**Benchtop hypoxia workstation: a glove box with an airlock**

**Who and why**
- Cell-culture labs that must handle cells at low oxygen. Carrying dishes between incubator and bench exposes them to air.
- Users work with bare hands through sleeves and see their work clearly.

**Volume and cost**
- 150 a year. Mid-priced laboratory equipment; cost matters, but not above a dependable atmosphere.

**Size**
- At most 1,050 mm wide, 700 mm deep and 700 mm high, with doors shut.
- Two people lift it: at most 60 kg.
- At least 130 litres inside.

**Atmosphere**
- From air to 1% oxygen within 15 minutes.
- Holds carbon dioxide, humidity to 70%, and temperature to 40 °C in a 20 °C room.
- No single gas fault may put more than 1 kPa on the cabinet.

**Access**
- Two arm openings, at least 140 mm clear everywhere. Air in the sleeves must not reach the cells.
- An airlock of at least 7 litres, for 90 mm dishes and 127.76 x 85.48 mm plates.
- Its two doors are never open together in normal running. In a power cut, samples can still be taken out by hand.
- No routine act needs more than 50 N.
- Storage in the chamber and the airlock floor each carry 3 kg.

**Cleaning**
- Wiped with mild detergent or dilute peroxide. The user can reach the floor under the work.

**Must fit**
- Nitrogen, carbon dioxide and air at 2 bar, in 6 mm tube.
- 230 V through an IEC 60320 C14 inlet.
- A GB 1002 socket (86 x 86 mm plate) inside, for instruments up to 3 A.
- Stock sleeves with 4 mm cord, for an oval collar 210 mm wide and 236 mm high; two on a collar during a change.

# The design

## What the atmosphere asks of the box

A chamber 618 mm wide inside, 504 mm high and on average 504 mm deep holds 157 litres gross. Going from 20.9% to 1% oxygen takes ln 20.9 = 3.0 changes of gas. At 50 l/min of nitrogen that is 3.0 x 157 / 50 = 9.4 minutes, so I size the nitrogen jet for about that flow.

The same flow is the main danger. With the outlets blocked, 1 kPa needs only 1% more gas, 1.6 litres, which arrives in two seconds. Relief must therefore work without the controller.

## A cemented shell, and the other main choices

| Choice | Taken | Alternative | Why it loses |
|---|---|---|---|
| Shell | cemented acrylic | 1.5 mm stainless | 1.8 m² weighs about 21 kg either way (10 mm acrylic), but steel needs a window and insulation |
| Port closure | plug inside the chamber | lid outside | a lid must come off before the sleeve goes on, which opens the port to the room |
| Plug's pull | ramps and a spring | ramps alone | the seal's 25 N/mm turns 0.6 mm of casting scatter into 15 N; a spring of 18 N/mm in series cuts that to 6 N |
| Airlock locking | electromagnets | spring-shut bolts | bolts trap samples in a power cut |
| Fault relief | water U-tube beside two exhaust valves | valves alone | if both stick, the gas has no way out |

The side walls are 6 mm. At 1 kPa a 504 mm square panel sees 0.29 x 0.001 x (504/6)² = 2 MPa. Tripled at a cut-out corner, that is 6 MPa, which acrylic, with a strength near 70 MPa, bears while a fault lasts. The floor, roof, rear wall and clear front are 10 mm. The front leans back 14° and bends over at the top into a skylight, with a lamp above it.

## Closing a port from inside the sleeve

The user puts an arm into the sleeve, purges it, then frees the plug by its bar and parks it on a holder on the side wall. A pedal runs a small pump that empties the sleeve, limited to 10 kPa of vacuum. Nitrogen then refills it.

Turning the bar 90° runs its ends up two 6° ramps onto flats, so the seal cannot turn it back. A round bead on the port ring sinks 2 mm into 6 mm of sponge. With the sponge at 16 kPa over the bead's width and a little beside it, the pull is 650 x 4.9 x 0.016 = 51 N. On the flats the bar takes about 50 x 0.25 x 86 = 1.1 N m.

The bore is 184 mm wide and 203 mm high, but the two ramp lugs narrow it to 164 mm. The collar outside has two grooves, so a new sleeve goes on before the old one comes off.

## An airlock that cannot trap samples

The lock measures 182 x 187 mm by 241 mm mean depth: 8.2 litres. Its mouth is 150 mm wide and its inner hatch 154 mm at floor level, so a plate passes lengthways.

Two catch magnets, 40 N together, keep the outer door on its seal. A turn latch keeps the inner one shut. A 180 N electromagnet holds each door only while the other is open or the lock is being purged. Without power both open by hand.

Two bought friction hinges of 1 N m carry each door. The outer door weighs about 0.6 kg and needs about 1 N m at most, of the 2 N m that its hinges hold together, so it stays where it is left. It opens 113°, until its handle rests on the bench.

## Gas, heat and water round the work

Two fans draw gas under the tray, up behind a rear panel, past a 200 W heater and out through slots in the ceiling. Loss at 40 °C is about 1.8 m² x 4 W/m²K x 20 K = 144 W. A pan on a 15 W mat adds moisture; a fan-cooled plate takes it out and drips into the relief tank. At 70% and 40 °C the dew point is 33 °C, but 80 W/m² through an inside film of about 8 W/m²K leaves the walls at 30 °C. They mist over, so the front must be heated or doubled and the other walls insulated.

The exhaust valves open at 300 Pa. In the tank, the chamber's side must be pushed down to the weir at 52 mm, and the outer side up to the overflow at 130 mm, before gas escapes: 78 mm of water, or 765 Pa.

The airlock has two check valves, side by side in its back wall. If a single one stuck shut during a purge, the doors would not relieve the lock: 1 kPa pushes the outer one with 0.162 x 0.208 x 1,000 = 34 N, against magnets of 220 N, and the inner one is latched.

Either check valve passes the whole purge alone. The 2 mm orifice of the purge's solenoid valve lets through at most four times the 23 l/min of the 1 mm air jet: 92 l/min, or 1.5 l/s. In a 13 mm bore that is 11.5 m/s. With the stream narrowed to 0.6 of the bore, it costs 0.6 x (11.5/0.6)² = 220 Pa. With the 300 Pa that opens the valve, the lock sees about 520 Pa. I buy the valves to pass 100 l/min below 800 Pa, which leaves room for the drag of their discs.

The tray has three loose plates, 185.5 mm wide. Each passes a port on edge, which bares the floor.

Apart from the heater and the inside socket, the mains parts sit above the roof. The inside socket has its own 4 A, 10 mA residual-current breaker. At 3 A an instrument gives off up to 690 W, far more than the walls lose: it needs a cooler, or a limit on running time that the buyer has yet to accept.

## Pieces and processes for 150 cabinets

| Pieces | Material | Process | What it asks |
|---|---|---|---|
| Walls, floor, roof, doors, tank, tray, shelf | acrylic | CNC routing | inside corners 3 mm or more; blind threads where gas must not leak |
| Front, ceiling, console, covers | acrylic | laser, hot bending, annealing | inside radius at least one thickness; fine holes drilled later |
| Port rings, backing rings, plugs, bars | cast polyurethane | casting, drilling, tapping | draft; slides for the sleeve grooves |
| Seals and gaskets | closed-cell sponge | die cutting | flat, one-piece loops |
| Two gas manifolds | aluminium 6061-T6 | sawing, drilling, tapping | straight passages |
| Latch, strike, clamps, heater shield | stainless 304 | laser, some bent | flat blanks |
| Water pan; tank cap | stainless 304; acetal | spinning; turning | round shapes |

At 300 rings a year, simple casting moulds suit better than injection tools. Hinges, valves, probes, fans, heater, pump, power supply, touchscreen and magnets are bought.

## Order of assembly

1. Cement floor, rear and side walls, fan baffle and uprights. Fit the fans, then cement the roof and ceiling. Screw the heater in from behind.
2. Fit tank, manifold, electrics and probes, and wire the roof.
3. Fit rear panel, plug holders, inner door, left cover, pan and tray.
4. Build rings, plugs and bars into the front, then cement it on.
5. Add airlock, sleeve valves, pump, console and outer door.
6. Close the service panel, test for leaks, earth and interlock, then fit the last covers.

## Against the brief

| Target | Verdict |
|---|---|
| 1,050 x 700 x 700 mm | met: 924 wide over the screw heads, 621 deep, 612 high |
| 60 kg | met: 50.6 kg |
| 130 litres | met: 157 gross; about 150 of gas once the fittings are taken off, air duct included |
| 1% oxygen in 15 min | to be tested; about 9 min worked |
| Carbon dioxide, 70% humidity, 40 °C | to be tested; 200 W against about 144 W lost; 70% at 40 °C missed by the sum, as the walls mist |
| 1 kPa in a fault | chamber to be tested at full flow, relief starts at 765 Pa; airlock to be tested with either check valve blocked, about 520 Pa worked |
| 140 mm arm openings | met: 164 mm between the lugs |
| Sleeve air kept out | to be tested |
| 7-litre airlock, dishes and plates | met: 8.2 litres, 150 mm mouth |
| One door open at a time; both free without power | hand opening met by the magnets; interlock to be tested once it has firmware, which isn't in the model yet |
| 50 N by hand | to be tested; the highest is about 42 N, to seal the inner door |
| 3 kg on shelf and airlock floor | lock floor met: 40 x 182/4 x 6/(100 x 10²) = 1.1 MPa on 100 mm of its depth, against 5 MPa for lasting load; shelf not shown: at 40 N on its end it sees 3 MPa and the rear panel about 2 MPa, but a front corner and the socket's cut-out must be worked out before release |
| Wiping; floor within reach | wiping met: acrylic, polyurethane and EPDM bear both cleaners; reach to be tried with short arms, 520 mm from a port's middle to the far corner |
| Gas, mains, socket and sleeve fits | met: 6 mm push-in fittings, C14 inlet, 86 x 86 mm socket, 210 x 236 mm collar with two 4.5 mm grooves; lasting use of the socket at 3 A not met without a cooler |
| Middle price | not costed |

The weak spots of my own choices stay open:
- Acrylic bears neither alcohol nor an autoclave.
- Nitrogen makes up only about 0.9 l/s, so arms must come out slowly and one at a time; I must ask the buyer about that.
- The relief depends on the user keeping the water between its marks; a level alarm must be added.
- The sponge seals' force and lasting set need trials, and so does the last 5 N of drawing a plug home.

design.py (build123d, millimetres) builds the pieces and their assembly, and ends with product, the parts list, where each made piece names the folder of its shop programs. Its other words: bodies: what moves as one, the first standing still; joins: how the copies of a body hold; joints: a tree, each at 0 in the pose drawn; after: joints that move first; holds_by: the pair that keeps a setting, or hand, or load; stops: copies that meet at the end of a range; order: each copy with the way it comes from, and how far; show: about six seconds of the product at work; comes_out: pulls right out; carries: the load of its use; yearly: how many are made in a year; spec: the ratings, loads, sizes and flows of such a product; harnesses: wires and cables with their ends, holds and runs, cut to length; fills: oil, gas, sand, potting or vacuum in a vessel, not drawn. Part 1 of 3:

FILE: design.py
"""Benchtop hypoxia workstation: a bonded acrylic chamber with two arm ports, an airlock and a touchscreen."""
from collections import namedtuple
from math import cos, radians, sin, sqrt, tan

from build123d import *


# ---- Cabinet. Pairs are spans; on the sloping front, s runs up the slope and n out of it.
THICK, THIN, TRIM = 10, 6, 2  # acrylic sheet
SLOPE, BROW = 14, 20  # lean of the front, and its radius into the top
BASE, TOP, LID_TOP = 8, 532, 612
HALF, LEFT, RIGHT = 315, -395, 525
REAR, SKYLIGHT = 580, 280  # inside of the rear wall, seam between front and roof
INNER, UNDER = HALF - THIN, TOP - THICK
LID_X, LID_Y, LID_R = (-312, RIGHT), 190, 12
CONSOLE_X, CONSOLE_FOOT = (HALF + RIGHT) / 2, 28
SKID_X, SKID_Y = (HALF, 353), (14, REAR)
CUTTER_R = 3.2  # inside corners
BLIND_TAP, BLIND_DRILL = 7.2, 8.4  # threads that must not pierce the gas boundary
PITCH = {3: 0.5, 4: 0.7, 5: 0.8, 6: 1, 8: 1, 9.73: 0.907, 12: 1.5, 16: 1.5, 20: 1.5}
CLEAR = {3: 3.4, 4: 4.5}
G18 = 9.73  # G1/8 pipe thread, ISO 228
SEAL_W, SPONGE, SEAL_GAP, KNIFE = 8, 6, 4, (1, 2)  # sponge seals; a rib, wide and high, squeezes each by a third

# ---- Arm ports, about the pivot of the bar
PORT_X, PORT_S = (-158, 158), 246
FLANGE_R, FLANGE_N, COLLAR_R, COLLAR_N = 123, (2, 14), 105, 45
MOUTH_R, BORE_R, SPIGOT_R, SPIGOT_N = 100, 92, 102, -16
EGG, BORE_EGG = 45, 32  # offsets of the arcs that raise the top of the oval
SLEEVE_GROOVES = (26, 36)  # each 4.5 x 2.5, for a sleeve's O-ring
BOLT_R, BOLT_HOLE, RING_TAP, RIM_R, GASKET_T, BACKING_T = 113, 4.8, 9.1, 121, 3, 5
LUG_R, LUG_TURN, SEAT_N, RAMP = 82, 15, -6, 6
PLUG_R, PLUG_T, PLUG_N, BEAD_R, BEAD = 103, 8, SPIGOT_N - SPONGE, 97, (2.5, 2)
KEY_HALF, KEY_TOP, FORK_HALF, FORK_FLARE, FORK_H = 12, 143, 12.5, 16, (12, 40)  # a fork steers the plug's key from 7 degrees off
RIB_R, RIB_HALF, RIB_H, RIB_LEAD = (79, BORE_R - 0.3), 43, 15, (3.5, 6)
BAR_R, BAR_W, BAR_WAIST, BAR_END, BAR_RISE, BAR_TURN = 90, 40, 32, 8, 30, 90
HUB_D, HUB_DROP, HUB_PLAY, DOG_R, DOG_H, SHOULDER = 34, 3, 0.6, (8, 14.5), 4, 16
WAVE_SPRING = (13, 10, 2.2)  # under the spindle's head, it presses the plug onto its seal: outside, inside, fitted height
PLUG_PUSH, HOLDERS = 80, [(230, 245), (387, 205)]  # a plug is pushed in, carried by its bar and parked
HOLDER_T, HOLDER_LIP, HOLDER_R, HOLDER_LEAD = 25, 8, BORE_R + 2, 4

# ---- Inside the chamber
DUCT_Y, DUCT_FOOT, CEILING_Y, CEILING_Z = 500, 60, 335, 476
POST_D, POST_L = 16, REAR - DUCT_Y - THIN
DUCT_SCREWS = [(x, z) for x in (-277, 277) for z in (385, 130)]
SHELF_HALF, SHELF_Y, SHELF_Z, SHELF_R, BRACKET_X = 210, 312, 282, 5, (-123, 117)
SOCKET_Z, SOCKET_BOX, SOCKET_SCREWS = 198, (48, 60), [(-30.15, 0), (30.15, 0)]  # 86-type plate, screws at 60.3
TRAY_X, TRAY_Y, TRAY_Z, RIM_Z = (-300, 278), (64, 496), 52, 80
LEDGE, LEDGE_T, TRAY_PLATES, TRAY_PLAY, TRAY_STOP = 10, 8, 3, 0.5, 20  # each plate lifts off its ledges and passes a port on edge
PAN_AT, PAN, PAN_R, PAN_T, PAN_HEATER = (170, 390), (140, 22), 6, 0.8, (120, 3)  # the humidifier, in the return air under the tray
CATALYST_AT, CATALYST = (-10, 400), (150, 100, 12)
SILL_X, SILL_Y = (281, INNER), (151, 319)
RAIL_Y, RAIL_H = (128, DUCT_Y - 1), 20
CABLE_PORT, CABLE_PORT_D, BUNG, BUNG_IN = (262, 434), 20, (18, 24, 30), 12
DUCT_MID, BAFFLE_Z, FAN_X, FAN, COOLER = 543, 300, (-70, 70), (60, 50), (80, 71.5)  # fans: size and hole pitch
HEATER_Z, HEATER_L, HEATER_STAND, HEATER_SCREWS = 400, 240, 22, [(-130, 0), (130, 0)]
SHIELD, SHIELD_STAND, SHIELD_SCREWS = (330, 80, 2), 12, [(x, z) for x in (-155, 155) for z in (-30, 30)]
UPRIGHT_W, UPRIGHT_Y, BAFFLE_HOLES = 20, 554, (-222, 235)

# ---- Service panel on the rear wall, over heater, fans and the socket's back
SERVICE_X, SERVICE_Z, SERVICE_BAR = (-190, 190), (90, 470), (290, 320)
SERVICE_SEAL, SERVICE_BOLTS, SERVICE_LAP, INSERT = 10, 24, 34, (5, 6, 7.5)  # offsets from the opening; an insert's diameter, length and hole

# ---- Left cover, condenser and relief tank
COVER_SCREWS = [(105 + 80 * k, -20) for k in range(6)]  # s, n
COVER_POSTS = [(562, 60), (562, 490)]
CONDENSER, CONDENSER_SIZE = (400, 237), 110
GUTTER_Y, GUTTER_Z, GUTTER_T, DRAIN_Y = (338, 462), (155, 177), 15, (412, 442)
TANK_Y, TANK_Z, TANK_T, TANK_WALL, WEIR_Y, WEIR_Z, WATER = (400, 540), (30, 189), 40, 8, (470, 478), 52, (87, 93)
CAP_Y, CAP_X, CAP_THREAD, CAP_L, CAP_D, CAP_H, CAP_RELIEF, CAP_VENT = 505, -337, 20, 11, 28, 14, (17.5, 3), 12
FILLER, OVERFLOW, SUMP, SUMP_FALL = (CAP_Y, TANK_Z[1], CAP_X + HALF + TANK_T), (CAP_Y, 132), (CAP_Y, 42), 6
WALL_GLAND, EXHAUSTS = (545, 345), [(552, 230), (552, 272)]
GRIP_Y, GRIP_Z = (220, 380), (45, 105)  # the left end is carried by this, the right by the console

# ---- Airlock
LOCK_X, LOCK_Y, LOCK_Z = (HALF, 497), 292, (95, 282)  # the floor is level with the hatch
DOOR_HALF, DOOR_S, DOOR_T, DOOR_R, DOOR_SWING = 101, (59, 327), 8, 5, 113  # fully open, its handle rests on the bench
OUTER_T = 12  # the outer door's narrow stiles must not bow off their seal
DOOR_N = SEAL_GAP + OUTER_T
WINDOW_HALF, WINDOW_S, PANE_T, PANE_LAP = 69, (92, 276), 3, 5
LOCK_MOUTH = ((-75, 75), (86, 282))
HANDLE_S, HANDLE_PITCH, HANDLE_H = 316, 128, 30
HINGE_X, HINGE_S, HINGE_W, HINGE_LEAF, HINGE_AXIS, HINGE_T = (-48, 48), 54, 43, 18.5, 6.5, 4
HINGE_HOLES = [(-16, 12.7), (16, 12.7)]
HINGE_BAR_S, HINGE_BAR_SCREWS = (35, 58), [(-81, 47), (81, 47)]
# Opening from lock to chamber: each corner with its radius; 154 wide at the floor
HATCH = [(74, LOCK_Z[0], CUTTER_R), (228, LOCK_Z[0], CUTTER_R), (228, 276, 10), (124, 276, 10), (124, 200, 20), (74, 125, 20)]
OUTER_SEAL, INNER_SEAL = ((-81, 81), (80, 288)), 4.5  # middle of each seal: its spans, or how far it lies from the hatch
HATCH_X = INNER - SEAL_GAP - DOOR_T
INNER_AXIS_Y, INNER_HINGE_Z, HINGE_PAD, INNER_SWING = 254, (138, 263), (1, 20), 116  # fully open, the inner door meets the shelf
INNER_DOOR = [(58, 83), (INNER_AXIS_Y - 2, 83), (INNER_AXIS_Y - 2, 320), (122, 320), (98, 235), (98, 200), (58, 132)]
LATCH_AT, LATCH_T, LATCH_W, TONGUE, LATCH_LEAN, LATCH_TURN, STOP_PIN = (107, 210), 3, 14, 25, 35, 90, 9
PIVOT_L, WAVE_GAP, DOWEL = 4, 0.7, (4, 12)
STRIKE_Y, STRIKE_Z, STRIKE_T, PAD_Y, PAD_T = (72, 92), (222, 246), 2, (70, 82), INNER - HATCH_X + LATCH_T
STRIKE_SCREWS = [(77, 228), (77, 240)]
MAGNET_D, MAGNET_L, MAGNET_HOLE, ARMATURE_T = 30, 25, 30.4, 3  # each magnet is potted in while it holds its door shut
OUTER_MAGNET_S, INNER_MAGNET = 311, (150, 304)
CATCH, CATCH_X = (10, 5), (-36, 36)  # two magnets keep the outer door on its seal with 40 N
PURGE_IN, PURGE_OUT = (402, 203), [(338, 119), (380, 119)]  # either outlet passes the whole purge

# ---- Screen and trims
SCREEN_S, SCREEN, SCREEN_BODY, GLASS = 459, (180, 118), (170, 108), (154, 92)
CLAMP_S, CLAMP_SCREWS = 48, [(-45, 0), (45, 0)]
BEZEL_HALF, BEZEL_S, BEZEL_SLOTS = 98, (332, 528), [(365, 124, 5.5), (357, 110, 2.5)]
STRIPE_S, STRIPE_W, FASCIA_S, FASCIA_MARGIN = (27, 507), 12, (7, 69), 9
APRON_S, APRON_SIDE, APRON_DIP = (8, 64), [(257, 87), (224, 152)], [(93, 146), (0, 117)]

# ---- Gear under the covers
MANIFOLD_AT, MANIFOLD = (230, REAR - 2), (120, 40, 20)
JETS = (1, 1, 1.6)  # from a supply of 2 bar: 23 l/min of air, 19 of carbon dioxide, 52 of nitrogen
VALVE_X, VALVE_Y, VALVE_PORT, VALVE_SCREW = (-42, -14, 14, 42), -20, 5, 10  # air, carbon dioxide, nitrogen, lock purge
MANIFOLD_SCREWS = [(x, y) for x in (-28, 28) for y in (-34, -6)]
SLEEVE_AT, SLEEVE_W, SLEEVE_X = (430, 430), 92, (-28, 0, 28)  # right sleeve, left sleeve, nitrogen fill
SLEEVE_SCREWS = [(x / 2, y) for x, y in MANIFOLD_SCREWS]
PROBES = {"Oxygen probe": 165, "Carbon dioxide probe": 197, "Climate probe": 229, "Pressure probe": 261}  # heights in the return duct, ahead of heater and gas
GLAND_X, FAN_GLAND = {"socket": BAFFLE_HOLES[0], "heater": -195}, (145, 520)
BOARD_AT, BOARD, BOARD_STAND = (170, 345), (140, 80, 1.6), 8
BOARD_HOLES = [(x, y) for x in (-65, 65) for y in (-35, 35)]
SUPPLY_AT, SUPPLY, SUPPLY_HOLES = (-40, 340), (109, 52, 33), [(x, y) for x in (-49, 49) for y in (-16.5, 16.5)]
RELAY_AT, RELAY_HOLES = (-60, 420), [(-23.8, 0), (23.8, 0)]
BLOCK_AT, BLOCK, BLOCK_HOLES = (-190, 440), (110, 30, 18), [(-60, 0), (60, 0)]
INLET_AT, BREAKER_AT, INLET_HOLES, JACK_AT = (-110, 570), (-262, 570), [(0, -20), (0, 20)], (340, 570)  # IEC 60320 C14
LAMP_Y, LAMP, LAMP_EARS = 250, (400, 24, 10), [(-211, 0), (211, 0)]
PUMP_AT, PUMP_HOLES, BULKHEADS = (430, 535), [(-26, 0), (26, 0)], [(36, 45), (42, 68)]
WIRE_HOLE, HOSE_HOLE = (380, 345), (PURGE_IN[0], 400)
CLEAT, CLEAT_T = 20, 15
SIDE_CLEATS = [(y, z) for y in (200, REAR - CLEAT / 2) for z in (CONSOLE_FOOT + THIN + CLEAT / 2, TOP - THIN - CLEAT / 2)]
LID_CLEATS = [(y, TOP + CLEAT / 2) for y in (300, 560)]
FEET = [(x, y) for x in (-280, sum(SKID_X) / 2) for y in (70, 540)]

# ---- Controller: each connector's first pin, its turn, and the nets on its pins
def fed(*nets):
    return [pin for net in nets for pin in ("+24V", net)]


CONNECTORS = {
    "J1": (-62, -16, 270, ["VIN", "GND"]),
    "J2": (-63, 8, 270, fed("HEAT")),
    "J3": (-44, -34, 0, [*fed("LAMP"), None]),
    "J4": (-55, 33, 0, [*fed("GND"), "O2_IN", *fed("GND"), "CO2_IN", *fed("GND"), "TEMP", "HUMID", *fed("GND"), "PRESS"]),
    "J5": (-8, 33, 0, fed("FANS", "FANS", "COOL", "VAPOUR")),
    "J6": (24, 33, 0, [*fed("AIR", "CO2", "N2", "PURGE"), "PEDAL_L", "PEDAL_R", "GND"]),
    "J7": (62, 24, 270, [*fed("GND"), "TX", "RX", *fed("OUTER"), "OUTER_SHUT", "GND", *fed("INNER"), "INNER_SHUT", "GND", *fed("PUMP", "RIGHT", "LEFT", "FILL")]),
}
LOADS = {"HEAT": 2000, "LAMP": 115, "FANS": 290, "COOL": 290, "VAPOUR": 38, "OUTER": 192, "INNER": 192, "PUMP": 82,  # ohms
         **dict.fromkeys(("AIR", "CO2", "N2", "PURGE", "RIGHT", "LEFT", "FILL"), 230)}

SIN, COS, TAN = (f(radians(SLOPE)) for f in (sin, cos, tan))
CUT = Mode.SUBTRACT


# ---- Frames: a piece is drawn flat in x and y, and is thick along z
def sloped(y, z):
    return Plane((0, y, z), (1, 0, 0), (0, -COS, SIN)).location


def side(x):
    return Plane.YZ.offset(x).location


def back(y):
    return Plane.XZ.offset(-y).location


def hanging(x, y, z):
    return Plane((x, y, z), (0, -1, 0), (1, 0, 0)).location


def front_y(z, n=0):
    return (z - BASE) * TAN - n / COS


def front_yz(s, n):
    return s * SIN - n * COS, BASE + s * COS + n * SIN


def about(middle, size):
    return middle - size / 2, middle + size / 2


def grown(span, by):
    return span[0] - by, span[1] + by


def mid(span):
    return sum(span) / 2


def moved(points, by):
    return [(x + by[0], y + by[1]) for x, y in points]


def square(pitch):
    return [(x, y) for x in about(0, pitch) for y in about(0, pitch)]


def corners(u, v, r):
    return [(u[0], v[0], r), (u[1], v[0], r), (u[1], v[1], r), (u[0], v[1], r)]


def steps(span, count):
    return [span[0] + (span[1] - span[0]) * k / (count - 1) for k in range(count)]


FLIP = Rot(0, 180, 0)
FRONT, LID_FRONT = sloped(0, BASE), sloped(LID_Y, TOP)
CONSOLE = FRONT * Pos(CONSOLE_X, 0)
PORTS = [FRONT * Pos(x, PORT_S) for x in PORT_X]
LATCH = hanging(HATCH_X, *LATCH_AT) * Rot(Z=-LATCH_LEAN)
LATCH_STOP = LATCH * Pos(STOP_PIN, -STOP_PIN, DOOR_T - DOWEL[1])
HINGES = [CONSOLE * Pos(x, HINGE_S, DOOR_N) for x in HINGE_X] + [Plane((HATCH_X, INNER_AXIS_Y, z), (0, 0, -1), (-1, 0, 0)).location for z in INNER_HINGE_Z]
BLOCK_FRAME, MANIFOLD_FRAME, SLEEVE_FRAME = Pos(*BLOCK_AT, TOP), Pos(*MANIFOLD_AT, TOP), Pos(*SLEEVE_AT, CONSOLE_FOOT + THIN)
GAS_OUTLETS = moved([(x, VALVE_Y - VALVE_PORT) for x in VALVE_X[:3]], MANIFOLD_AT)
VALVE_SCREWS = [(-VALVE_SCREW, 0), (VALVE_SCREW, 0)]
OUTER_LINE, SERVICE_LINE = corners(*OUTER_SEAL, 2 * DOOR_R), corners(SERVICE_X, SERVICE_Z, 10)
SERVICE_SCREWS = [(x, z) for i, x in enumerate(steps(grown(SERVICE_X, SERVICE_BOLTS), 5)) for k, z in enumerate(steps(grown(SERVICE_Z, SERVICE_BOLTS), 5)) if {i, k} & {0, 4}]
PLATE_W = (TRAY_X[1] - TRAY_X[0] - 2 * THICK) / TRAY_PLATES
HANDLE_SCREWS = [(x, HANDLE_S) for x in about(0, HANDLE_PITCH)]
UNIT_SCREWS = moved(SUPPLY_HOLES, SUPPLY_AT) + moved(RELAY_HOLES, RELAY_AT) + moved(BLOCK_HOLES, BLOCK_AT)

# A strip with one bend: its width, where it starts, the corner of its outer faces, the flange beyond that, thickness, outer radius, angle
Bend = namedtuple("Bend", "width start corner flange t r angle")
BROW_S, BROW_Y = (TOP - BASE) / COS, front_y(TOP)
FRONT_BEND = Bend((-INNER, INNER), THICK * TAN, BROW_S, SKYLIGHT - BROW_Y, THICK, BROW, 90 - SLOPE)
LEFT_BEND = Bend((LEFT, -HALF), THIN * TAN, BROW_S, REAR - BROW_Y, THIN, BROW, 90 - SLOPE)
CONSOLE_BEND = LEFT_BEND._replace(width=(HALF - CONSOLE_X, RIGHT - THIN - CONSOLE_X), start=(CONSOLE_FOOT - BASE) / COS + THIN * TAN)
LID_BEND = Bend(LID_X, THIN * TAN, (LID_TOP - TOP) / COS, REAR + THICK - LID_Y - (LID_TOP - TOP) * TAN, THIN, LID_R, 90 - SLOPE)
CEILING_BEND = Bend((-INNER, INNER), 0, DUCT_Y + THIN - CEILING_Y, UNDER - CEILING_Z, THIN, 2 * THIN, 90)
LEVER_BEND = Bend(about(0, LATCH_W), 0, 42, 20, LATCH_T, 2 * LATCH_T, 90)
STRIKE_BEND = Bend((-STRIKE_Y[1], -STRIKE_Y[0]), -STRIKE_Z[1], -STRIKE_Z[0] + 1, 13, STRIKE_T, 2 * STRIKE_T, 15)


# ---- Features
def rect(u, v, r=0, mode=Mode.ADD):
    with Locations((mid(u), mid(v))):
        RectangleRounded(u[1] - u[0], v[1] - v[0], r, mode=mode) if r else Rectangle(u[1] - u[0], v[1] - v[0], mode=mode)


def slab(u, v, w, r=0, mode=Mode.ADD):
    with BuildSketch(Plane.XY.offset(w[0]), mode=Mode.PRIVATE) as s:
        rect(u, v, r)
    extrude(s.sketch, w[1] - w[0], mode=mode)


def rounds(d, w, points=((0, 0),), mode=Mode.ADD):
    with Locations(*[(x, y, mid(w)) for x, y in points]):
        Cylinder(d / 2, w[1] - w[0], mode=mode)


def bore(d, start, way, length, mode=CUT):
    with Locations(Plane(start, z_dir=way)):
        Cylinder(d / 2, length, align=(Align.CENTER, Align.CENTER, Align.MIN), mode=mode)


def hexagon(flats, w, mode=Mode.ADD):
    with BuildSketch(Plane.XY.offset(w[0]), mode=Mode.PRIVATE) as s:
        RegularPolygon(flats / 2, 6, major_radius=False)
    extrude(s.sketch, w[1] - w[0], mode=mode)


def sector(r, w, start, arc, mode=Mode.ADD):
    with BuildSketch(Plane.XZ.rotated((0, 0, start)), mode=Mode.PRIVATE) as s:
        rect(r, w)
    revolve(s.sketch, Axis.Z, arc, mode=mode)


def holes(d, points=((0, 0),)):
    with Locations(*points):
        Hole(d / 2)


def blind(d, points, face, tap=BLIND_TAP, drill=BLIND_DRILL):
    rounds(d, (face - tap, face), points, CUT)
    rounds(d - PITCH[d], (face - drill, face), points, CUT)


def egg(r, rise=EGG):
    """The oval of the ports: a half circle below, and three tangent arcs above."""
    x, y = (r + rise) / sqrt(2) - rise, (r + rise) / sqrt(2)
    with BuildSketch(mode=Mode.PRIVATE) as s:
        with BuildLine():
            ThreePointArc((-r, 0), (0, -r), (r, 0))
            RadiusArc((r, 0), (x, y), -r - rise)
            ThreePointArc((x, y), (0, r + rise * (2 - sqrt(2))), (-x, y))
            RadiusArc((-x, y), (-r, 0), -r - rise)
        make_face()
    return s.sketch


def oval(r, w, mode=Mode.ADD):
    extrude(egg(r).moved(Pos(0, 0, w[0])), w[1] - w[0], dir=(0, 0, 1), mode=mode)


def bent(b):
    c, s = cos(radians(b.angle)), sin(radians(b.angle))
    outer, inner, tip = (b.corner, 0), (b.corner - b.t * tan(radians(b.angle / 2)), -b.t), (b.corner + b.flange * c, -b.flange * s)
    with BuildPart(mode=Mode.PRIVATE) as p:
        with BuildSketch(Plane.YZ.offset(b.width[0])) as k:
            Polygon((b.start, 0), (b.start, -b.t), inner, (tip[0] - b.t * s, tip[1] - b.t * c), tip, outer, align=None)
            for corner, r in ((outer, b.r), (inner, b.r - b.t)):
                fillet(k.vertices().sort_by_distance((*corner, 0))[0], r)
        extrude(amount=b.width[1] - b.width[0])
    return p.part


def gable(foot, top, r, n=0, rear=REAR):
    """A side panel whose front edge lies at n from the sloping front."""
    with BuildSketch(mode=Mode.PRIVATE) as s:
        Polygon((front_y(foot, n), foot), (rear, foot), (rear, top), (front_y(top, n), top), align=None)
        if r:
            fillet(s.vertices().group_by(Axis.Y)[-1].sort_by(Axis.X)[0], r)
    extrude(s.sketch, THIN)


def deck(x, foot, t, n, rear):
    """A level panel, bevelled in front to meet the slope at n."""
    with BuildPart() as p:
        with BuildSketch(Plane.YZ.offset(x[0])):
            Polygon((front_y(foot, n), 0), (rear, 0), (rear, t), (front_y(foot + t, n), t), align=None)
        extrude(amount=x[1] - x[0])
    return p.part


def plate(u, v, t, r=0):
    with BuildPart() as p:
        slab(u, v, (0, t), r)
    return p.part


def rounded(line, w, by=0, mode=Mode.ADD):
    """A prism on a line of rounded corners, grown all round by so much."""
    with BuildSketch(Plane.XY.offset(w[0]), mode=Mode.PRIVATE) as s:
        Polygon(*[(x, y) for x, y, _ in line], align=None)
        for x, y, r in line:
            fillet(s.vertices().sort_by_distance((x, y, 0))[0], r)
        if by:
            offset(amount=by)
    extrude(s.sketch, w[1] - w[0], mode=mode)


def band(line, by, width, w, mode=Mode.ADD):
    """A closed band along a sealing line."""
    with BuildPart(mode=Mode.PRIVATE) as p:
        rounded(line, w, by + width / 2)
        rounded(line, w, by - width / 2, CUT)
    add(p.part, mode=mode)


def vents(middle, count, length=40):
    with BuildSketch(mode=Mode.PRIVATE) as s:
        with Locations(middle), GridLocations(16, 0, count, 1):
            SlotOverall(length, 7, rotation=90)
    extrude(s.sketch, THICK, mode=CUT)


def door_seal(line, by=0):
    with BuildPart() as p:
        band(line, by, SEAL_W, (0, SPONGE))
    return p.part


def knife_edge(line, by, face, way):
    """A channel in a door takes the seal, and the rib left in its middle presses it."""
    floor = face + way * (SPONGE - SEAL_GAP)
    band(line, by, SEAL_W + 2, sorted((face, floor)), CUT)
    band(line, by, KNIFE[0], sorted((floor - way * KNIFE[1], floor)))


BOLT_CIRCLE = egg(BOLT_R).wire()
BOLT_START = BOLT_CIRCLE.param_at_point((0, -BOLT_R, 0))
SUCTION, *RING_SCREWS = [tuple(BOLT_CIRCLE @ ((BOLT_START + k / 8) % 1))[:2] for k in range(8)]


# ---- Chamber
def make_floor():
    return deck((-INNER, INNER), BASE, THICK, -THICK, REAR)


def make_left_wall():
    with BuildPart() as p:
        gable(BASE, TOP, BROW)
        holes(CLEAR[4], [front_yz(*at) for at in COVER_SCREWS])
        holes(CABLE_PORT_D, [CABLE_PORT])
        holes(COOLER[0] + 10, [CONDENSER])
        holes(12, [WALL_GLAND])
        holes(20, EXHAUSTS)
        slab(DRAIN_Y, about(GUTTER_Z[0] + THIN + 5, 10), (0, THIN), CUTTER_R, CUT)
    return p.part


def make_right_wall():
    with BuildPart() as p:
        gable(BASE, TOP, BROW)
        rounded(HATCH, (0, THIN), mode=CUT)
        holes(MAGNET_HOLE, [INNER_MAGNET])
        holes(16, [(DUCT_MID, z) for z in PROBES.values()])
        holes(12, BULKHEADS)
    return p.part


def make_rear_wall():
    with BuildPart() as p:
        with BuildSketch() as s:
            Polygon((LEFT, BASE), (SKID_X[1], BASE), (SKID_X[1], CONSOLE_FOOT), (RIGHT, CONSOLE_FOOT), (RIGHT, LID_TOP - THIN), (LID_X[0], LID_TOP - THIN), (LID_X[0], TOP), (LEFT, TOP), align=None)
            for corner in ((SKID_X[1], CONSOLE_FOOT, 0), (LID_X[0], TOP, 0)):
                fillet(s.vertices().sort_by_distance(corner)[0], CUTTER_R)
            for x, z in (INLET_AT, BREAKER_AT):
                rect(about(x, 50), about(z, 30), CUTTER_R, CUT)
            for z in ((SERVICE_Z[0], SERVICE_BAR[0]), (SERVICE_BAR[1], SERVICE_Z[1])):
                rect(SERVICE_X, z, 10, CUT)
        extrude(amount=THICK)
        vents((50, INLET_AT[1]), 10)
        vents((CONSOLE_X, TOP - 50), 7)
        holes(3, moved(INLET_HOLES, INLET_AT) + moved(INLET_HOLES, BREAKER_AT))
        holes(8, [JACK_AT])
        holes(20, [(MANIFOLD_AT[0] + x, TOP + MANIFOLD[2] / 2) for x in VALVE_X[:3]])
        rounds(INSERT[0], (0, INSERT[2]), SERVICE_SCREWS, CUT)
    return p.part


def make_service_panel():  # seats on the rear wall, and its groove squeezes the seal by a third
    with BuildPart() as p:
        slab(grown(SERVICE_X, SERVICE_LAP), grown(SERVICE_Z, SERVICE_LAP), (0, THICK), 10)
        band(SERVICE_LINE, SERVICE_SEAL, SEAL_W + 2, (THICK - SEAL_GAP, THICK), CUT)
        holes(CLEAR[4], SERVICE_SCREWS)
    return p.part


def make_service_seal():
    return door_seal(SERVICE_LINE, SERVICE_SEAL)


def make_roof():
    with BuildPart() as p:
        slab((-INNER, INNER), (SKYLIGHT, REAR), (0, THICK))
        holes(12, [(x, DUCT_MID) for x in GLAND_X.values()] + [FAN_GLAND])
        for jet, outlet in zip(JETS, GAS_OUTLETS):
            holes(jet, [outlet])
        rounds(7.5, (THICK - 1.2, THICK), GAS_OUTLETS, CUT)
        blind(3, moved(BOARD_HOLES, BOARD_AT) + moved(MANIFOLD_SCREWS, MANIFOLD_AT) + UNIT_SCREWS, THICK)
    return p.part


def make_front():
    with BuildPart() as p:
        add(bent(FRONT_BEND))
        for x in PORT_X:
            extrude(egg(SPIGOT_R + 1).moved(Pos(x, PORT_S)), THICK, dir=(0, 0, -1), mode=CUT)
            holes(BOLT_HOLE, moved(RING_SCREWS, (x, PORT_S)))
            holes(5, moved([SUCTION], (x, PORT_S)))
    return p.part


def make_ceiling():
    with BuildPart() as p:
        add(bent(CEILING_BEND))
        with BuildSketch():
            with Locations((0, CEILING_BEND.corner - 45)), GridLocations(45, 0, 13, 1):
                SlotOverall(50, 8, rotation=90)  # air outlets
        extrude(amount=-THIN, mode=CUT)
    return p.part


def make_rail():
    return plate(RAIL_Y, (CEILING_Z - RAIL_H, CEILING_Z), THICK)


def make_cable_port():
    with BuildPart() as p:
        slab(about(0, 70), about(0, 2 * (CEILING_Z - RAIL_H - CABLE_PORT[1])), (0, THICK))
        holes(CABLE_PORT_D)
    return p.part


def make_duct_panel():
    with BuildPart() as p:
        slab((-INNER + 0.5, INNER - 0.5), (DUCT_FOOT, CEILING_Z - 0.5), (0, THIN))
        slab(about(0, SOCKET_BOX[0] + 2), about(SOCKET_Z, SOCKET_BOX[1] + 2), (0, THIN), CUTTER_R, CUT)
        holes(CLEAR[4], moved(SOCKET_SCREWS, (0, SOCKET_Z)))
        holes(CLEAR[4], DUCT_SCREWS)
    return p.part


def make_post():
    with BuildPart() as p:
        rounds(POST_D, (0, POST_L))
        blind(4, [(0, 0)], POST_L, 12, 15)
    return p.part


def make_fan_baffle():
    with BuildPart() as p:
        slab((-INNER, INNER), (DUCT_Y + THIN + 0.5, REAR), (0, THICK))
        holes(10, [(x, DUCT_MID) for x in BAFFLE_HOLES])
        for x in FAN_X:
            holes(FAN[0] - 3, [(x, DUCT_MID)])
            holes(4, moved(square(FAN[1]), (x, DUCT_MID)))
    return p.part


def make_upright():  # two carry the shield, which unscrews from behind
    with BuildPart() as p:
        slab(about(0, UPRIGHT_W), (BAFFLE_Z + THICK, UNDER), (0, THICK))
        holes(3, [(0, HEATER_Z + z) for _, z in SHIELD_SCREWS[:2]])
    return p.part


def make_shield():  # carries the heater and keeps its heat off the service panel
    with BuildPart() as p:
        slab(about(0, SHIELD[0]), about(0, SHIELD[1]), (0, SHIELD[2]), 5)
        holes(CLEAR[3], SHIELD_SCREWS)
        holes(CLEAR[4], HEATER_SCREWS)
    return p.part


def make_shelf():
    with BuildPart() as p:
        slab((-SHELF_HALF, SHELF_HALF), (SHELF_Y, DUCT_Y), (0, THIN))
        fillet(p.edges().filter_by(Axis.Z).group_by(Axis.Y)[0], SHELF_R)
    return p.part


def make_shelf_bracket():
    with BuildPart() as p:
        with BuildSketch():
            Polygon((0, 0), (-160, 0), (-160, -10), (-10, -70), (0, -70), align=None)
        extrude(amount=THIN)
    return p.part


def make_plug_holder():  # the plug's rim stands in the cradle, behind a lip with a lead-in
    with BuildPart() as p:
        slab(about(0, 150), (-120, -68), (0, HOLDER_T))
        rounds(2 * (PLUG_R + 1), (HOLDER_LIP, HOLDER_T), mode=CUT)
        holes(2 * HOLDER_R)
        with Locations((0, 0, HOLDER_LIP - HOLDER_LEAD / 2)):
            Cone(HOLDER_R, HOLDER_R + HOLDER_LEAD, HOLDER_LEAD, mode=CUT)
    return p.part


def make_tray_plate():
    with BuildPart() as p:
        slab(about(0, PLATE_W - TRAY_PLAY), grown(TRAY_Y, -THICK - TRAY_PLAY), (0, THICK))
        with BuildSketch():
            with Locations((0, TRAY_Y[0] + THICK + LEDGE + 14)):
                SlotOverall(60, 20)  # for the fingers
        extrude(amount=THICK, mode=CUT)
    return p.part


def make_tray_side():
    return plate(TRAY_Y, (BASE + THICK, RIM_Z), THICK)


def make_tray_end():
    with BuildPart() as p:
        slab(about(0, TRAY_PLATES * PLATE_W), (TRAY_Z - LEDGE_T, RIM_Z), (0, THICK + LEDGE))
        slab(about(0, 2 * HALF), (TRAY_Z, RIM_Z), (THICK, THICK + LEDGE), mode=CUT)
    return p.part


def make_tray_stop():
    return plate(about(0, TRAY_STOP), (-TRAY_STOP, 0), THICK)


def make_water_pan():
    with BuildPart() as p:
        for inset, mode in ((0, Mode.ADD), (PAN_T, CUT)):
            with BuildSketch(Plane.XZ) as s:
                rect((0, PAN[0] / 2 - inset), (inset, PAN[1]))
                fillet(s.vertices().group_by(Axis.Y)[0].sort_by(Axis.X)[-1], PAN_R - inset)
            revolve(axis=Axis.Z, mode=mode)
    return p.part


def make_sill():
    return plate(SILL_X, SILL_Y, THICK)


# ---- Arm ports
def ring_casting():
    with BuildPart() as p:
        oval(FLANGE_R, (0, FLANGE_N[1]))
        fillet(p.edges().group_by(Axis.Z)[-1], 2)
        oval(RIM_R, (0, FLANGE_N[0]), CUT)  # the rim that is left sets the gasket's squeeze
        oval(COLLAR_R, (FLANGE_N[1], COLLAR_N))
        oval(SPIGOT_R, (SPIGOT_N, FLANGE_N[0]))
        for n in SLEEVE_GROOVES:
            oval(COLLAR_R + 1, about(n, 4.5), CUT)
            oval(COLLAR_R - 2.5, about(n, 4.5))
        loft([egg(BORE_R, BORE_EGG).moved(Pos(0, 0, SEAT_N)), egg(MOUTH_R).moved(Pos(0, 0, COLLAR_N))], ruled=True, mode=CUT)
        extrude(egg(BORE_R, BORE_EGG).moved(Pos(0, 0, SEAT_N)), SEAT_N - SPIGOT_N, dir=(0, 0, -1), mode=CUT)
        fillet(p.faces().sort_by(Axis.Z)[0].inner_wires()[0].edges(), 1.5)
        with BuildPart() as bead:  # a round bead presses the plug's seal
            oval(BEAD_R + BEAD[0] / 2, (SPIGOT_N - BEAD[1], SPIGOT_N))
            oval(BEAD_R - BEAD[0] / 2, (SPIGOT_N - BEAD[1], SPIGOT_N), CUT)
            fillet(bead.edges().group_by(Axis.Z)[0], 1)
        for turn in (-LUG_TURN, 180 - LUG_TURN):  # each lug is a flat seat and a ramp, run dry
            with BuildPart(mode=Mode.PRIVATE) as lug:
                with BuildSketch(Plane.YZ.offset(LUG_R)):
                    Polygon((50, SPIGOT_N), (50, SEAT_N), (0, SEAT_N), (-60, SEAT_N - 60 * tan(radians(RAMP))), (-60, SPIGOT_N), align=None)
                extrude(amount=SPIGOT_R - LUG_R)
                fillet(lug.edges().group_by(Axis.X)[0].sort_by(Axis.Z)[0], 1.5)
                add(extrude(egg(SPIGOT_R - 2), SPIGOT_N, dir=(0, 0, 1), mode=Mode.PRIVATE).rotate(Axis.Z, -turn), mode=Mode.INTERSECT)
            add(lug.part.rotate(Axis.Z, turn))
    return p.part


def make_port_ring():
    with BuildPart() as p:
        add(ring_casting())
        for x, y in RING_SCREWS:
            bore(4, (x, y, FLANGE_N[0]), (0, 0, 1), RING_TAP)
            bore(3.3, (x, y, FLANGE_N[0]), (0, 0, 1), RING_TAP + 1.2)
        bore(3, (*SUCTION, FLANGE_N[0]), (0, 0, 1), 7)  # suction passage to the sleeve
        bore(3.3, (0, -FLANGE_R, mid(FLANGE_N)), (0, 1, 0), 32)
        bore(4, (0, -FLANGE_R, mid(FLANGE_N)), (0, 1, 0), 7)
    return p.part


def make_ring_gasket():  # squeezed by a third
    with BuildPart() as p:
        oval(RIM_R - 0.5, (0, GASKET_T))
        oval(SPIGOT_R + 2, (0, GASKET_T), CUT)
        holes(CLEAR[4], [SUCTION, *RING_SCREWS])
    return p.part


def make_backing_ring():
    straight, high = FORK_H
    with BuildPart() as p:
        with BuildSketch(Plane.XZ):  # the fork
            Polygon((FORK_HALF, 0), (FORK_HALF, -straight), (FORK_HALF + FORK_FLARE, -high), (FORK_HALF + FORK_FLARE + 4, -high), (FORK_HALF + FORK_FLARE + 7, 0), align=None)
            mirror(about=Plane.YZ)
        extrude(amount=-2 * FLANGE_R)
        oval(FLANGE_R, (-high, 0), Mode.INTERSECT)
        loft([egg(PLUG_R + play).moved(Pos(0, 0, n)) for play, n in ((1, 0), (1, PLUG_N + THICK + BACKING_T), (10, -high))], ruled=True, mode=CUT)
        oval(FLANGE_R, (0, BACKING_T))
        oval(SPIGOT_R + 0.5, (0, BACKING_T), CUT)
        holes(BOLT_HOLE, RING_SCREWS)
        holes(10, [SUCTION])
    return p.part


def plug_casting():
    hub, seat = (SEAT_N - PLUG_N - HUB_DROP - below for below in (HUB_PLAY, SHOULDER - WAVE_SPRING[2]))
    with BuildPart() as p:
        with BuildSketch():
            add(egg(PLUG_R))
            rect((-KEY_HALF, KEY_HALF), (PLUG_R, KEY_TOP), 3)  # the key keeps the plug from turning
        extrude(amount=PLUG_T, dir=(0, 0, -1))
        rounds(HUB_D, (0, hub))
        with BuildSketch(Plane.XZ.rotated((0, 0, -90 - RIB_HALF))):
            Polygon((RIB_R[0], 0), (RIB_R[1], 0), (RIB_R[1], RIB_H - RIB_LEAD[1]), (RIB_R[1] - RIB_LEAD[0], RIB_H), (RIB_R[0], RIB_H), align=None)
        revolve(axis=Axis.Z, revolution_arc=2 * RIB_HALF)
        sector(grown(DOG_R, 0.5), (hub - DOG_H - 1, hub), -2 * BAR_TURN, 2 * BAR_TURN, CUT)  # its ends stop the bar's dog
        rounds(14, (-PLUG_T, seat), mode=CUT)
        rounds(10.4, (hub - 2.2, hub), mode=CUT)  # the O-ring runs on the ground shoulder, clear of the screw's neck
    return p.part


def make_plug():
    with BuildPart() as p:
        add(plug_casting())
        holes(8.2)
    return p.part


def make_plug_seal():
    with BuildPart() as p:
        oval(BEAD_R + SEAL_W / 2, (0, SPONGE))
        oval(BEAD_R - SEAL_W / 2, (0, SPONGE), CUT)
    return p.part


def bar_casting():
    heel, waist = BAR_R - 18, 58
    with BuildPart() as p:
        with BuildSketch(Plane.XZ):
            with BuildLine():
                Polyline((heel, BAR_END), (BAR_R, BAR_END), (BAR_R, 0), (heel - 4, 0))
                ThreePointArc((heel - 4, 0), (0, BAR_RISE - 11), (4 - heel, 0))
                Polyline((4 - heel, 0), (-BAR_R, 0), (-BAR_R, BAR_END), (-heel, BAR_END))
                ThreePointArc((-heel, BAR_END), (0, BAR_RISE), (heel, BAR_END))
            make_face()
        extrude(amount=BAR_W / 2, both=True)
        rounds(2 * BAR_R, (0, BAR_RISE + 1), mode=Mode.INTERSECT)
        with BuildSketch():
            with BuildLine():
                ThreePointArc((-waist, BAR_W / 2), (0, BAR_WAIST / 2), (waist, BAR_W / 2))
                Polyline((waist, BAR_W / 2), (waist, BAR_W), (-waist, BAR_W), (-waist, BAR_W / 2))
            make_face()
            mirror(about=Plane.XZ)
        extrude(amount=BAR_RISE + 1, mode=CUT)
        with BuildSketch(Plane.XZ):  # a rib stiffens each heel
            Polygon((waist - 4, BAR_END + 2), (heel, BAR_END - 1), (BAR_R - 9, BAR_END - 1), (BAR_R - 9, BAR_END + 1), (waist - 4, BAR_END + 9), align=None)
            mirror(about=Plane.YZ)
        extrude(amount=1.5, both=True)
        rounds(HUB_D, (-HUB_DROP, BAR_RISE - 9))
        sector(DOG_R, (-HUB_DROP - DOG_H, -HUB_DROP), -BAR_TURN, BAR_TURN)  # the dog
    return p.part


def make_grip_bar():
    with BuildPart() as p:
        add(bar_casting())
        bore(6, (0, 0, -HUB_DROP), (0, 0, 1), 13)
        bore(5, (0, 0, -HUB_DROP), (0, 0, 1), 16)
    return p.part


# ---- Left cover, condenser and tank
def make_left_cover():
    return bent(LEFT_BEND)


def make_left_side():
    with BuildPart() as p:
        gable(BASE, TOP - THIN, BROW - THIN, -THIN)
        holes(CLEAR[4], COVER_POSTS)
        slab(about(CAP_Y, 76), (TANK_Z[0] - 4, TANK_Z[1] + 80), (0, THIN), 10, CUT)
        slab(about(CABLE_PORT[0], 100), about(CABLE_PORT[1], 80), (0, THIN), 20, CUT)
        slab(grown(GRIP_Y, 5), (-20, GRIP_Z[1] + 10), (0, THIN), 10, CUT)
        with BuildSketch():
            with Locations(CONDENSER), GridLocations(13, 0, 7, 1):
                SlotOverall(COOLER[0], 7, rotation=90)
        extrude(amount=THIN, mode=CUT)
    return p.part


def make_left_cleat():
    with BuildPart() as p:
        slab(grown((COVER_SCREWS[0][0], COVER_SCREWS[-1][0]), 15), (-30, -THIN), (0, THICK))
        holes(4, COVER_SCREWS)
    return p.part


def make_lifting_grip():
    return plate(GRIP_Y, GRIP_Z, TANK_T, 10)


def make_condenser():
    return plate(about(0, CONDENSER_SIZE), about(0, CONDENSER_SIZE), 2, 4)


def make_gutter():
    with BuildPart() as p:
        slab(GUTTER_Y, GUTTER_Z, (0, GUTTER_T))
        slab(grown(GUTTER_Y, -THIN), (GUTTER_Z[0] + THIN, GUTTER_Z[1] + 10), (0, GUTTER_T - 4), CUTTER_R + 1, CUT)
    return p.part


def make_tank():  # a U-tube against the wall; gas leaves by the exhaust valves, and passes the weir only at 78 mm of water
    with BuildPart() as p:
        slab(TANK_Y, TANK_Z, (0, TANK_T))
        with BuildSketch(Plane.XY.offset(THIN)) as s:
            (front, rear), floor, roof = grown(TANK_Y, -TANK_WALL), TANK_Z[0] + TANK_WALL, TANK_Z[1] - CAP_L
            Polygon((front, floor + SUMP_FALL), (SUMP[0], floor - 1), (rear, floor + 2), (rear, roof), (front, roof), align=None)
            rect(WEIR_Y, (WEIR_Z, TANK_Z[1]), mode=CUT)
            fillet(s.vertices().filter_by(lambda v: v.Y != WEIR_Z), 6)
        extrude(amount=TANK_T, mode=CUT)
        bore(CAP_THREAD, FILLER, (0, -1, 0), CAP_L)
        holes(G18, [OVERFLOW, SUMP])
        with BuildSketch():
            with Locations(*[(CAP_Y, z) for z in WATER]):
                SlotOverall(30, 2)
        extrude(amount=0.5, mode=CUT)
    return p.part


def make_tank_cap():  # M20 x 1.5, vented
    with BuildPart() as p:
        rounds(CAP_D, (0, CAP_H))
        rounds(CAP_RELIEF[0], (-CAP_RELIEF[1], 0))
        rounds(CAP_THREAD, (-CAP_L, -CAP_RELIEF[1]))
        chamfer(p.edges().group_by(Axis.Z)[0] + p.edges().group_by(Axis.Z)[-1], 1)
        holes(CAP_VENT)
    return p.part


# ---- Console and airlock
def make_console():
    with BuildPart() as p:
        add(bent(CONSOLE_BEND))
        slab(*LOCK_MOUTH, (-THIN, 0), DOOR_R, CUT)
        slab(about(0, SCREEN_BODY[0] + 1), about(SCREEN_S, SCREEN_BODY[1] + 1), (-THIN, 0), 1, CUT)
        rounds(MAGNET_HOLE, (-THIN, 0), [(0, OUTER_MAGNET_S)], CUT)
        rounds(CATCH[0] + 0.4, (-THIN, 0), [(x, OUTER_MAGNET_S) for x in CATCH_X], CUT)
        rounds(CLEAR[4], (-THIN, 0), HINGE_BAR_SCREWS, CUT)
        for at in (WIRE_HOLE, HOSE_HOLE):
            bore(44, (CONSOLE.inverse() * Pos(*at, TOP + 1)).position, (0, -COS, -SIN), THIN + 2)
    return p.part


def make_console_side():
    with BuildPart() as p:
        gable(CONSOLE_FOOT, TOP, BROW)
        holes(CLEAR[4], SIDE_CLEATS)
    return p.part


def make_console_floor():
    with BuildPart() as p:
        add(deck((HALF, RIGHT - THIN), CONSOLE_FOOT, THIN, -THIN, REAR))
        holes(CLEAR[4], moved(PUMP_HOLES, PUMP_AT))
        holes(3, moved(SLEEVE_SCREWS, SLEEVE_AT))
        vents((SLEEVE_AT[0], LOCK_Y - 20), 7)
    return p.part


def make_skid():
    return plate(SKID_X, SKID_Y, CONSOLE_FOOT - BASE)


def make_cleat():
    with BuildPart() as p:
        slab(about(0, CLEAT), about(0, CLEAT), (0, CLEAT_T))
        holes(4)
    return p.part


def make_lock_floor():
    return deck(LOCK_X, LOCK_Z[0] - THICK, THICK, -THIN, LOCK_Y)


def make_lock_roof():
    return deck(LOCK_X, LOCK_Z[1], THIN, -THIN, LOCK_Y)


def make_lock_side():
    with BuildPart() as p:
        gable(LOCK_Z[0] - THICK, LOCK_Z[1] + THIN, 0, -THIN, LOCK_Y + THIN)
    return p.part


def make_lock_back():
    with BuildPart() as p:
        slab(LOCK_X, (LOCK_Z[0] - THICK, LOCK_Z[1] + THIN), (0, THIN))
        holes(G18, [PURGE_IN])
        holes(20, PURGE_OUT)
    return p.part

def make_outer_door():
    with BuildPart() as p:
        slab((-DOOR_HALF, DOOR_HALF), DOOR_S, (0, OUTER_T), DOOR_R)
        slab((-WINDOW_HALF, WINDOW_HALF), WINDOW_S, (0, OUTER_T), 4, CUT)
        slab(about(0, 2 * (WINDOW_HALF + PANE_LAP + 0.3)), grown(WINDOW_S, PANE_LAP + 0.3), (0, PANE_T), DOOR_R, CUT)
        knife_edge(OUTER_LINE, 0, 0, 1)
        holes(4, [at for x in HINGE_X for at in moved(HINGE_HOLES, (x, HINGE_S))])
        holes(CLEAR[4], HANDLE_SCREWS)
    return p.part


def make_window():
    return plate(about(0, 2 * (WINDOW_HALF + PANE_LAP)), grown(WINDOW_S, PANE_LAP), PANE_T, DOOR_R)


def make_hinge_bar():  # bar and pads are faced to suit their door's sheet, which sets the seal's squeeze
    with BuildPart() as p:
        slab((-DOOR_HALF, DOOR_HALF), HINGE_BAR_S, (0, DOOR_N))
        holes(4, [(x + u, HINGE_S - v) for x in HINGE_X for u, v in HINGE_HOLES])
        holes(CLEAR[4], HINGE_BAR_SCREWS)
        rounds(9, (DOOR_N - 2.5, DOOR_N), HINGE_BAR_SCREWS, CUT)
    return p.part


def make_outer_seal():
    return door_seal(OUTER_LINE)


def make_inner_seal():
    return door_seal(HATCH, INNER_SEAL)


def make_inner_door():
    with BuildPart() as p:
        with BuildSketch() as s:
            Polygon(*INNER_DOOR, align=None)
            fillet(s.vertices(), CUTTER_R)
        extrude(amount=DOOR_T)
        knife_edge(HATCH, INNER_SEAL, DOOR_T, -1)
        holes(4, [(INNER_AXIS_Y - v, z + u) for z in INNER_HINGE_Z for u, v in HINGE_HOLES])
        holes(6.2, [LATCH_AT])
        rounds(8.2, (0, PIVOT_L - LATCH_T - WAVE_GAP), [LATCH_AT], CUT)
        holes(DOWEL[0] + 0.1, [tuple(LATCH_STOP.position)[1:]])
    return p.part


def make_hinge_pad():
    with BuildPart() as p:
        slab([INNER_AXIS_Y + y for y in HINGE_PAD], about(0, HINGE_W + 6), (0, INNER - HATCH_X))
        holes(4, [(INNER_AXIS_Y + v, u) for u, v in HINGE_HOLES])
    return p.part


def make_latch_lever():
    with BuildPart() as p:
        add(bent(LEVER_BEND))
        slab((-STOP_PIN - 5, TONGUE), about(0, LATCH_W), (-LATCH_T, 0), 3)
        rounds(18, (-LATCH_T, 0))
        holes(8.4)
    return p.part


def make_strike():
    with BuildPart() as p:
        add(bent(STRIKE_BEND))
        holes(CLEAR[3], [(-y, -z) for y, z in STRIKE_SCREWS])
    return p.part


def make_strike_pad():
    with BuildPart() as p:
        slab(PAD_Y, STRIKE_Z, (0, PAD_T))
        holes(3, STRIKE_SCREWS)
    return p.part


def make_armature():
    with BuildPart() as p:
        rounds(MAGNET_D, (0, ARMATURE_T))
    return p.part


def make_screen_gasket():  # squeezed by a third when the clamps seat
    with BuildPart() as p:
        slab(about(0, SCREEN[0] - 1), about(0, SCREEN[1] - 1), (0, GASKET_T), 4)
        slab(about(0, SCREEN_BODY[0] + 1), about(0, SCREEN_BODY[1] + 1), (0, GASKET_T), 2, CUT)
    return p.part


def make_screen_clamp():
    with BuildPart() as p:
        slab(about(0, 120), (-6, 14), (0, 2), 2)
        holes(CLEAR[3], CLAMP_SCREWS)
    return p.part


# ---- Top cover and trims
def make_top_cover():
    return bent(LID_BEND)


def make_top_end():
    with BuildPart() as p:
        gable(TOP, LID_TOP - THIN, LID_R - THIN, (BROW_Y - LID_Y) * COS - THIN)
        holes(CLEAR[4], LID_CLEATS)
    return p.part


def make_fascia():
    return plate(grown(LID_X, -FASCIA_MARGIN), FASCIA_S, TRIM, 5)


def make_stripe():
    with BuildPart() as p:
        with BuildSketch():
            SlotOverall(STRIPE_S[1] - STRIPE_S[0], STRIPE_W, rotation=90)
        extrude(amount=TRIM)
    return p.part


def make_apron():
    with BuildPart() as p:
        with BuildSketch():
            with BuildLine():
                Polyline((-HALF, APRON_S[1]), (-HALF, APRON_S[0]), (HALF, APRON_S[0]), (HALF, APRON_S[1]))
                for way in (-1, 1):
                    ThreePointArc((way * HALF, APRON_S[1]), *[(way * x, s) for x, s in APRON_SIDE])
                    Line(*[(way * x, s) for x, s in (APRON_SIDE[1], APRON_DIP[0])])
                ThreePointArc(*APRON_DIP, (-APRON_DIP[0][0], APRON_DIP[0][1]))
            make_face()
            with Locations(*[(x, PORT_S) for x in PORT_X]):
                Circle(FLANGE_R + 0.5, mode=CUT)
        extrude(amount=TRIM, dir=(0, 0, 1))
    return p.part


def make_bezel():
    u = (-BEZEL_HALF, BEZEL_HALF)
    with BuildPart() as p:
        with BuildSketch():
            rect(u, BEZEL_S, 3)
            rect(about(0, SCREEN_BODY[0] + 1), about(SCREEN_S, SCREEN_BODY[1] + 1), 1.5, CUT)
            for s, length, width in BEZEL_SLOTS:
                with Locations((0, s)):
                    SlotOverall(length, width, mode=CUT)
        extrude(amount=TRIM)
        with BuildSketch(Plane.XY.offset(TRIM)):  # a sunk border
            rect(grown(u, -4), grown(BEZEL_S, -4), 5)
            rect(grown(u, -6), grown(BEZEL_S, -6), 3, CUT)
        extrude(amount=-0.8, mode=CUT)
    return p.part


# ---- Gas manifold and controller
def valve_block(wide, valves, screws, rear, front, gallery):
    """Valves in a row, with G1/8 ports behind and in front of some; a gallery runs in from the right end."""
    _, deep, high = MANIFOLD
    slab(about(0, wide), (-deep, 0), (0, high))
    holes(CLEAR[3], screws)
    rounds(6.5, (high - 1, high), screws, CUT)
    blind(3, [at for x in valves for at in moved(VALVE_SCREWS, (x, VALVE_Y))], high, 6, 7)
    rounds(2.4, (high / 2, high), [(x, VALVE_Y + VALVE_PORT) for x in valves], CUT)
    for x, y, way in [(x, 0, -1) for x in rear] + [(x, -deep, 1) for x in front]:
        for d, length in ((G18, 7.5), (8.8, 9.5), (4, 17)):
            bore(d, (x, y, high / 2), (0, way, 0), length)
    for d, length in ((4.2, wide / 2 - gallery), (5, 7)):
        bore(d, (wide / 2, VALVE_Y + VALVE_PORT, high / 2), (-1, 0, 0), length)


def make_manifold():  # three gases go down through the roof; nitrogen also feeds the lock's valve and the sleeves
    outlets, high = [(x, VALVE_Y - VALVE_PORT) for x in VALVE_X], MANIFOLD[2]
    with BuildPart() as p:
        valve_block(MANIFOLD[0], VALVE_X, MANIFOLD_SCREWS, VALVE_X[:3], VALVE_X[3:], VALVE_X[2])
        holes(2.4, outlets[:3])
        rounds(2.4, (high / 2, high), outlets[3:], CUT)
    return p.part


def make_sleeve_manifold():  # the gallery joins either sleeve to the pump and its vacuum limiter, or to nitrogen through a jet
    outlets, high = [(x, VALVE_Y - VALVE_PORT) for x in SLEEVE_X], MANIFOLD[2]
    with BuildPart() as p:
        valve_block(SLEEVE_W, SLEEVE_X, SLEEVE_SCREWS, SLEEVE_X[:2], SLEEVE_X, -SLEEVE_W / 2)
        bore(5, (-SLEEVE_W / 2, VALVE_Y + VALVE_PORT, high / 2), (1, 0, 0), 7)
        rounds(2.4, (high / 2, high), outlets[:2], CUT)
        rounds(2.4, (high - 5, high), outlets[2:], CUT)
        rounds(JETS[0], (high / 2, high), outlets[2:], CUT)
    return p.part


def make_board():
    with BuildPart() as p:
        slab(about(0, BOARD[0]), about(0, BOARD[1]), (0, BOARD[2]))
        holes(3.2, BOARD_HOLES)
    return p.part


# ---- Bought parts
def make_screw(standard, d, length):
    with BuildPart() as p:
        rounds(d, (-length, 0))
        top = {"ISO4762": d, "ISO7380": 0.55 * d, "ISO7045": 0.8 * d}.get(standard, 0)
        if top:
            rounds(1.5 * d + 1 if standard == "ISO4762" else 1.88 * d, (0, top))
            fillet(p.edges().group_by(Axis.Z)[-1], 0.3 if standard == "ISO4762" else 0.45 * d)
        hexagon(d / 2 + 0.5, (top - 0.45 * d, top), CUT)
    return p.part


def make_shoulder_screw(head, high, shoulder, thread, neck=0):
    with BuildPart() as p:
        rounds(head, (0, high))
        rounds(7.4, (-shoulder, 0))
        rounds(8, (-shoulder, -neck))
        rounds(6, (-shoulder - thread, -shoulder))
        hexagon(4, (high / 2, high), CUT)
    return p.part


def make_nut(d, flats, high):
    with BuildPart() as p:
        hexagon(flats, (0, high))
        holes(d)
    return p.part


def make_sleeve(outer, inner, length):
    with BuildPart() as p:
        rounds(outer, (0, length))
        if inner:
            holes(inner)
    return p.part


def make_insert():
    with BuildPart() as p:
        rounds(INSERT[0], (-INSERT[1], 0))
        holes(4)
    return p.part


def make_lock_nut():
    with BuildPart() as p:
        add(make_nut(4, 7, 3.2))
        rounds(6.4, (3.2, 5))
        holes(4)
    return p.part


def make_o_ring(inner, cord):
    with BuildPart() as p:
        Torus((inner + cord) / 2, cord / 2)
    return p.part


def make_foot():
    with BuildPart() as p:
        Cone(12.6, 15, BASE, align=(Align.CENTER, Align.CENTER, Align.MAX))
    return p.part


def make_bung():
    with BuildPart() as p:
        Cone(BUNG[0] / 2, BUNG[1] / 2, BUNG[2], align=(Align.CENTER, Align.CENTER, Align.MIN))
    return p.part


def make_fitting(thread, length, flats, high, passage):
    """Whatever screws into a wall by a hexagon: push-in fitting, check valve, gland, jack."""
    with BuildPart() as p:
        rounds(thread, (-length, 0))
        hexagon(flats, (0, 5))
        rounds(flats - 1, (5, high))
        holes(passage)
    return p.part


def make_elbow():
    with BuildPart() as p:
        rounds(5, (-5, 0))
        rounds(9, (0, 19))
        bore(10, (0, 0, 13), (0, -1, 0), 18, Mode.ADD)
        bore(2.5, (0, 0, -5), (0, 0, 1), 18)
        bore(4, (0, 2, 13), (0, -1, 0), 20)
    return p.part
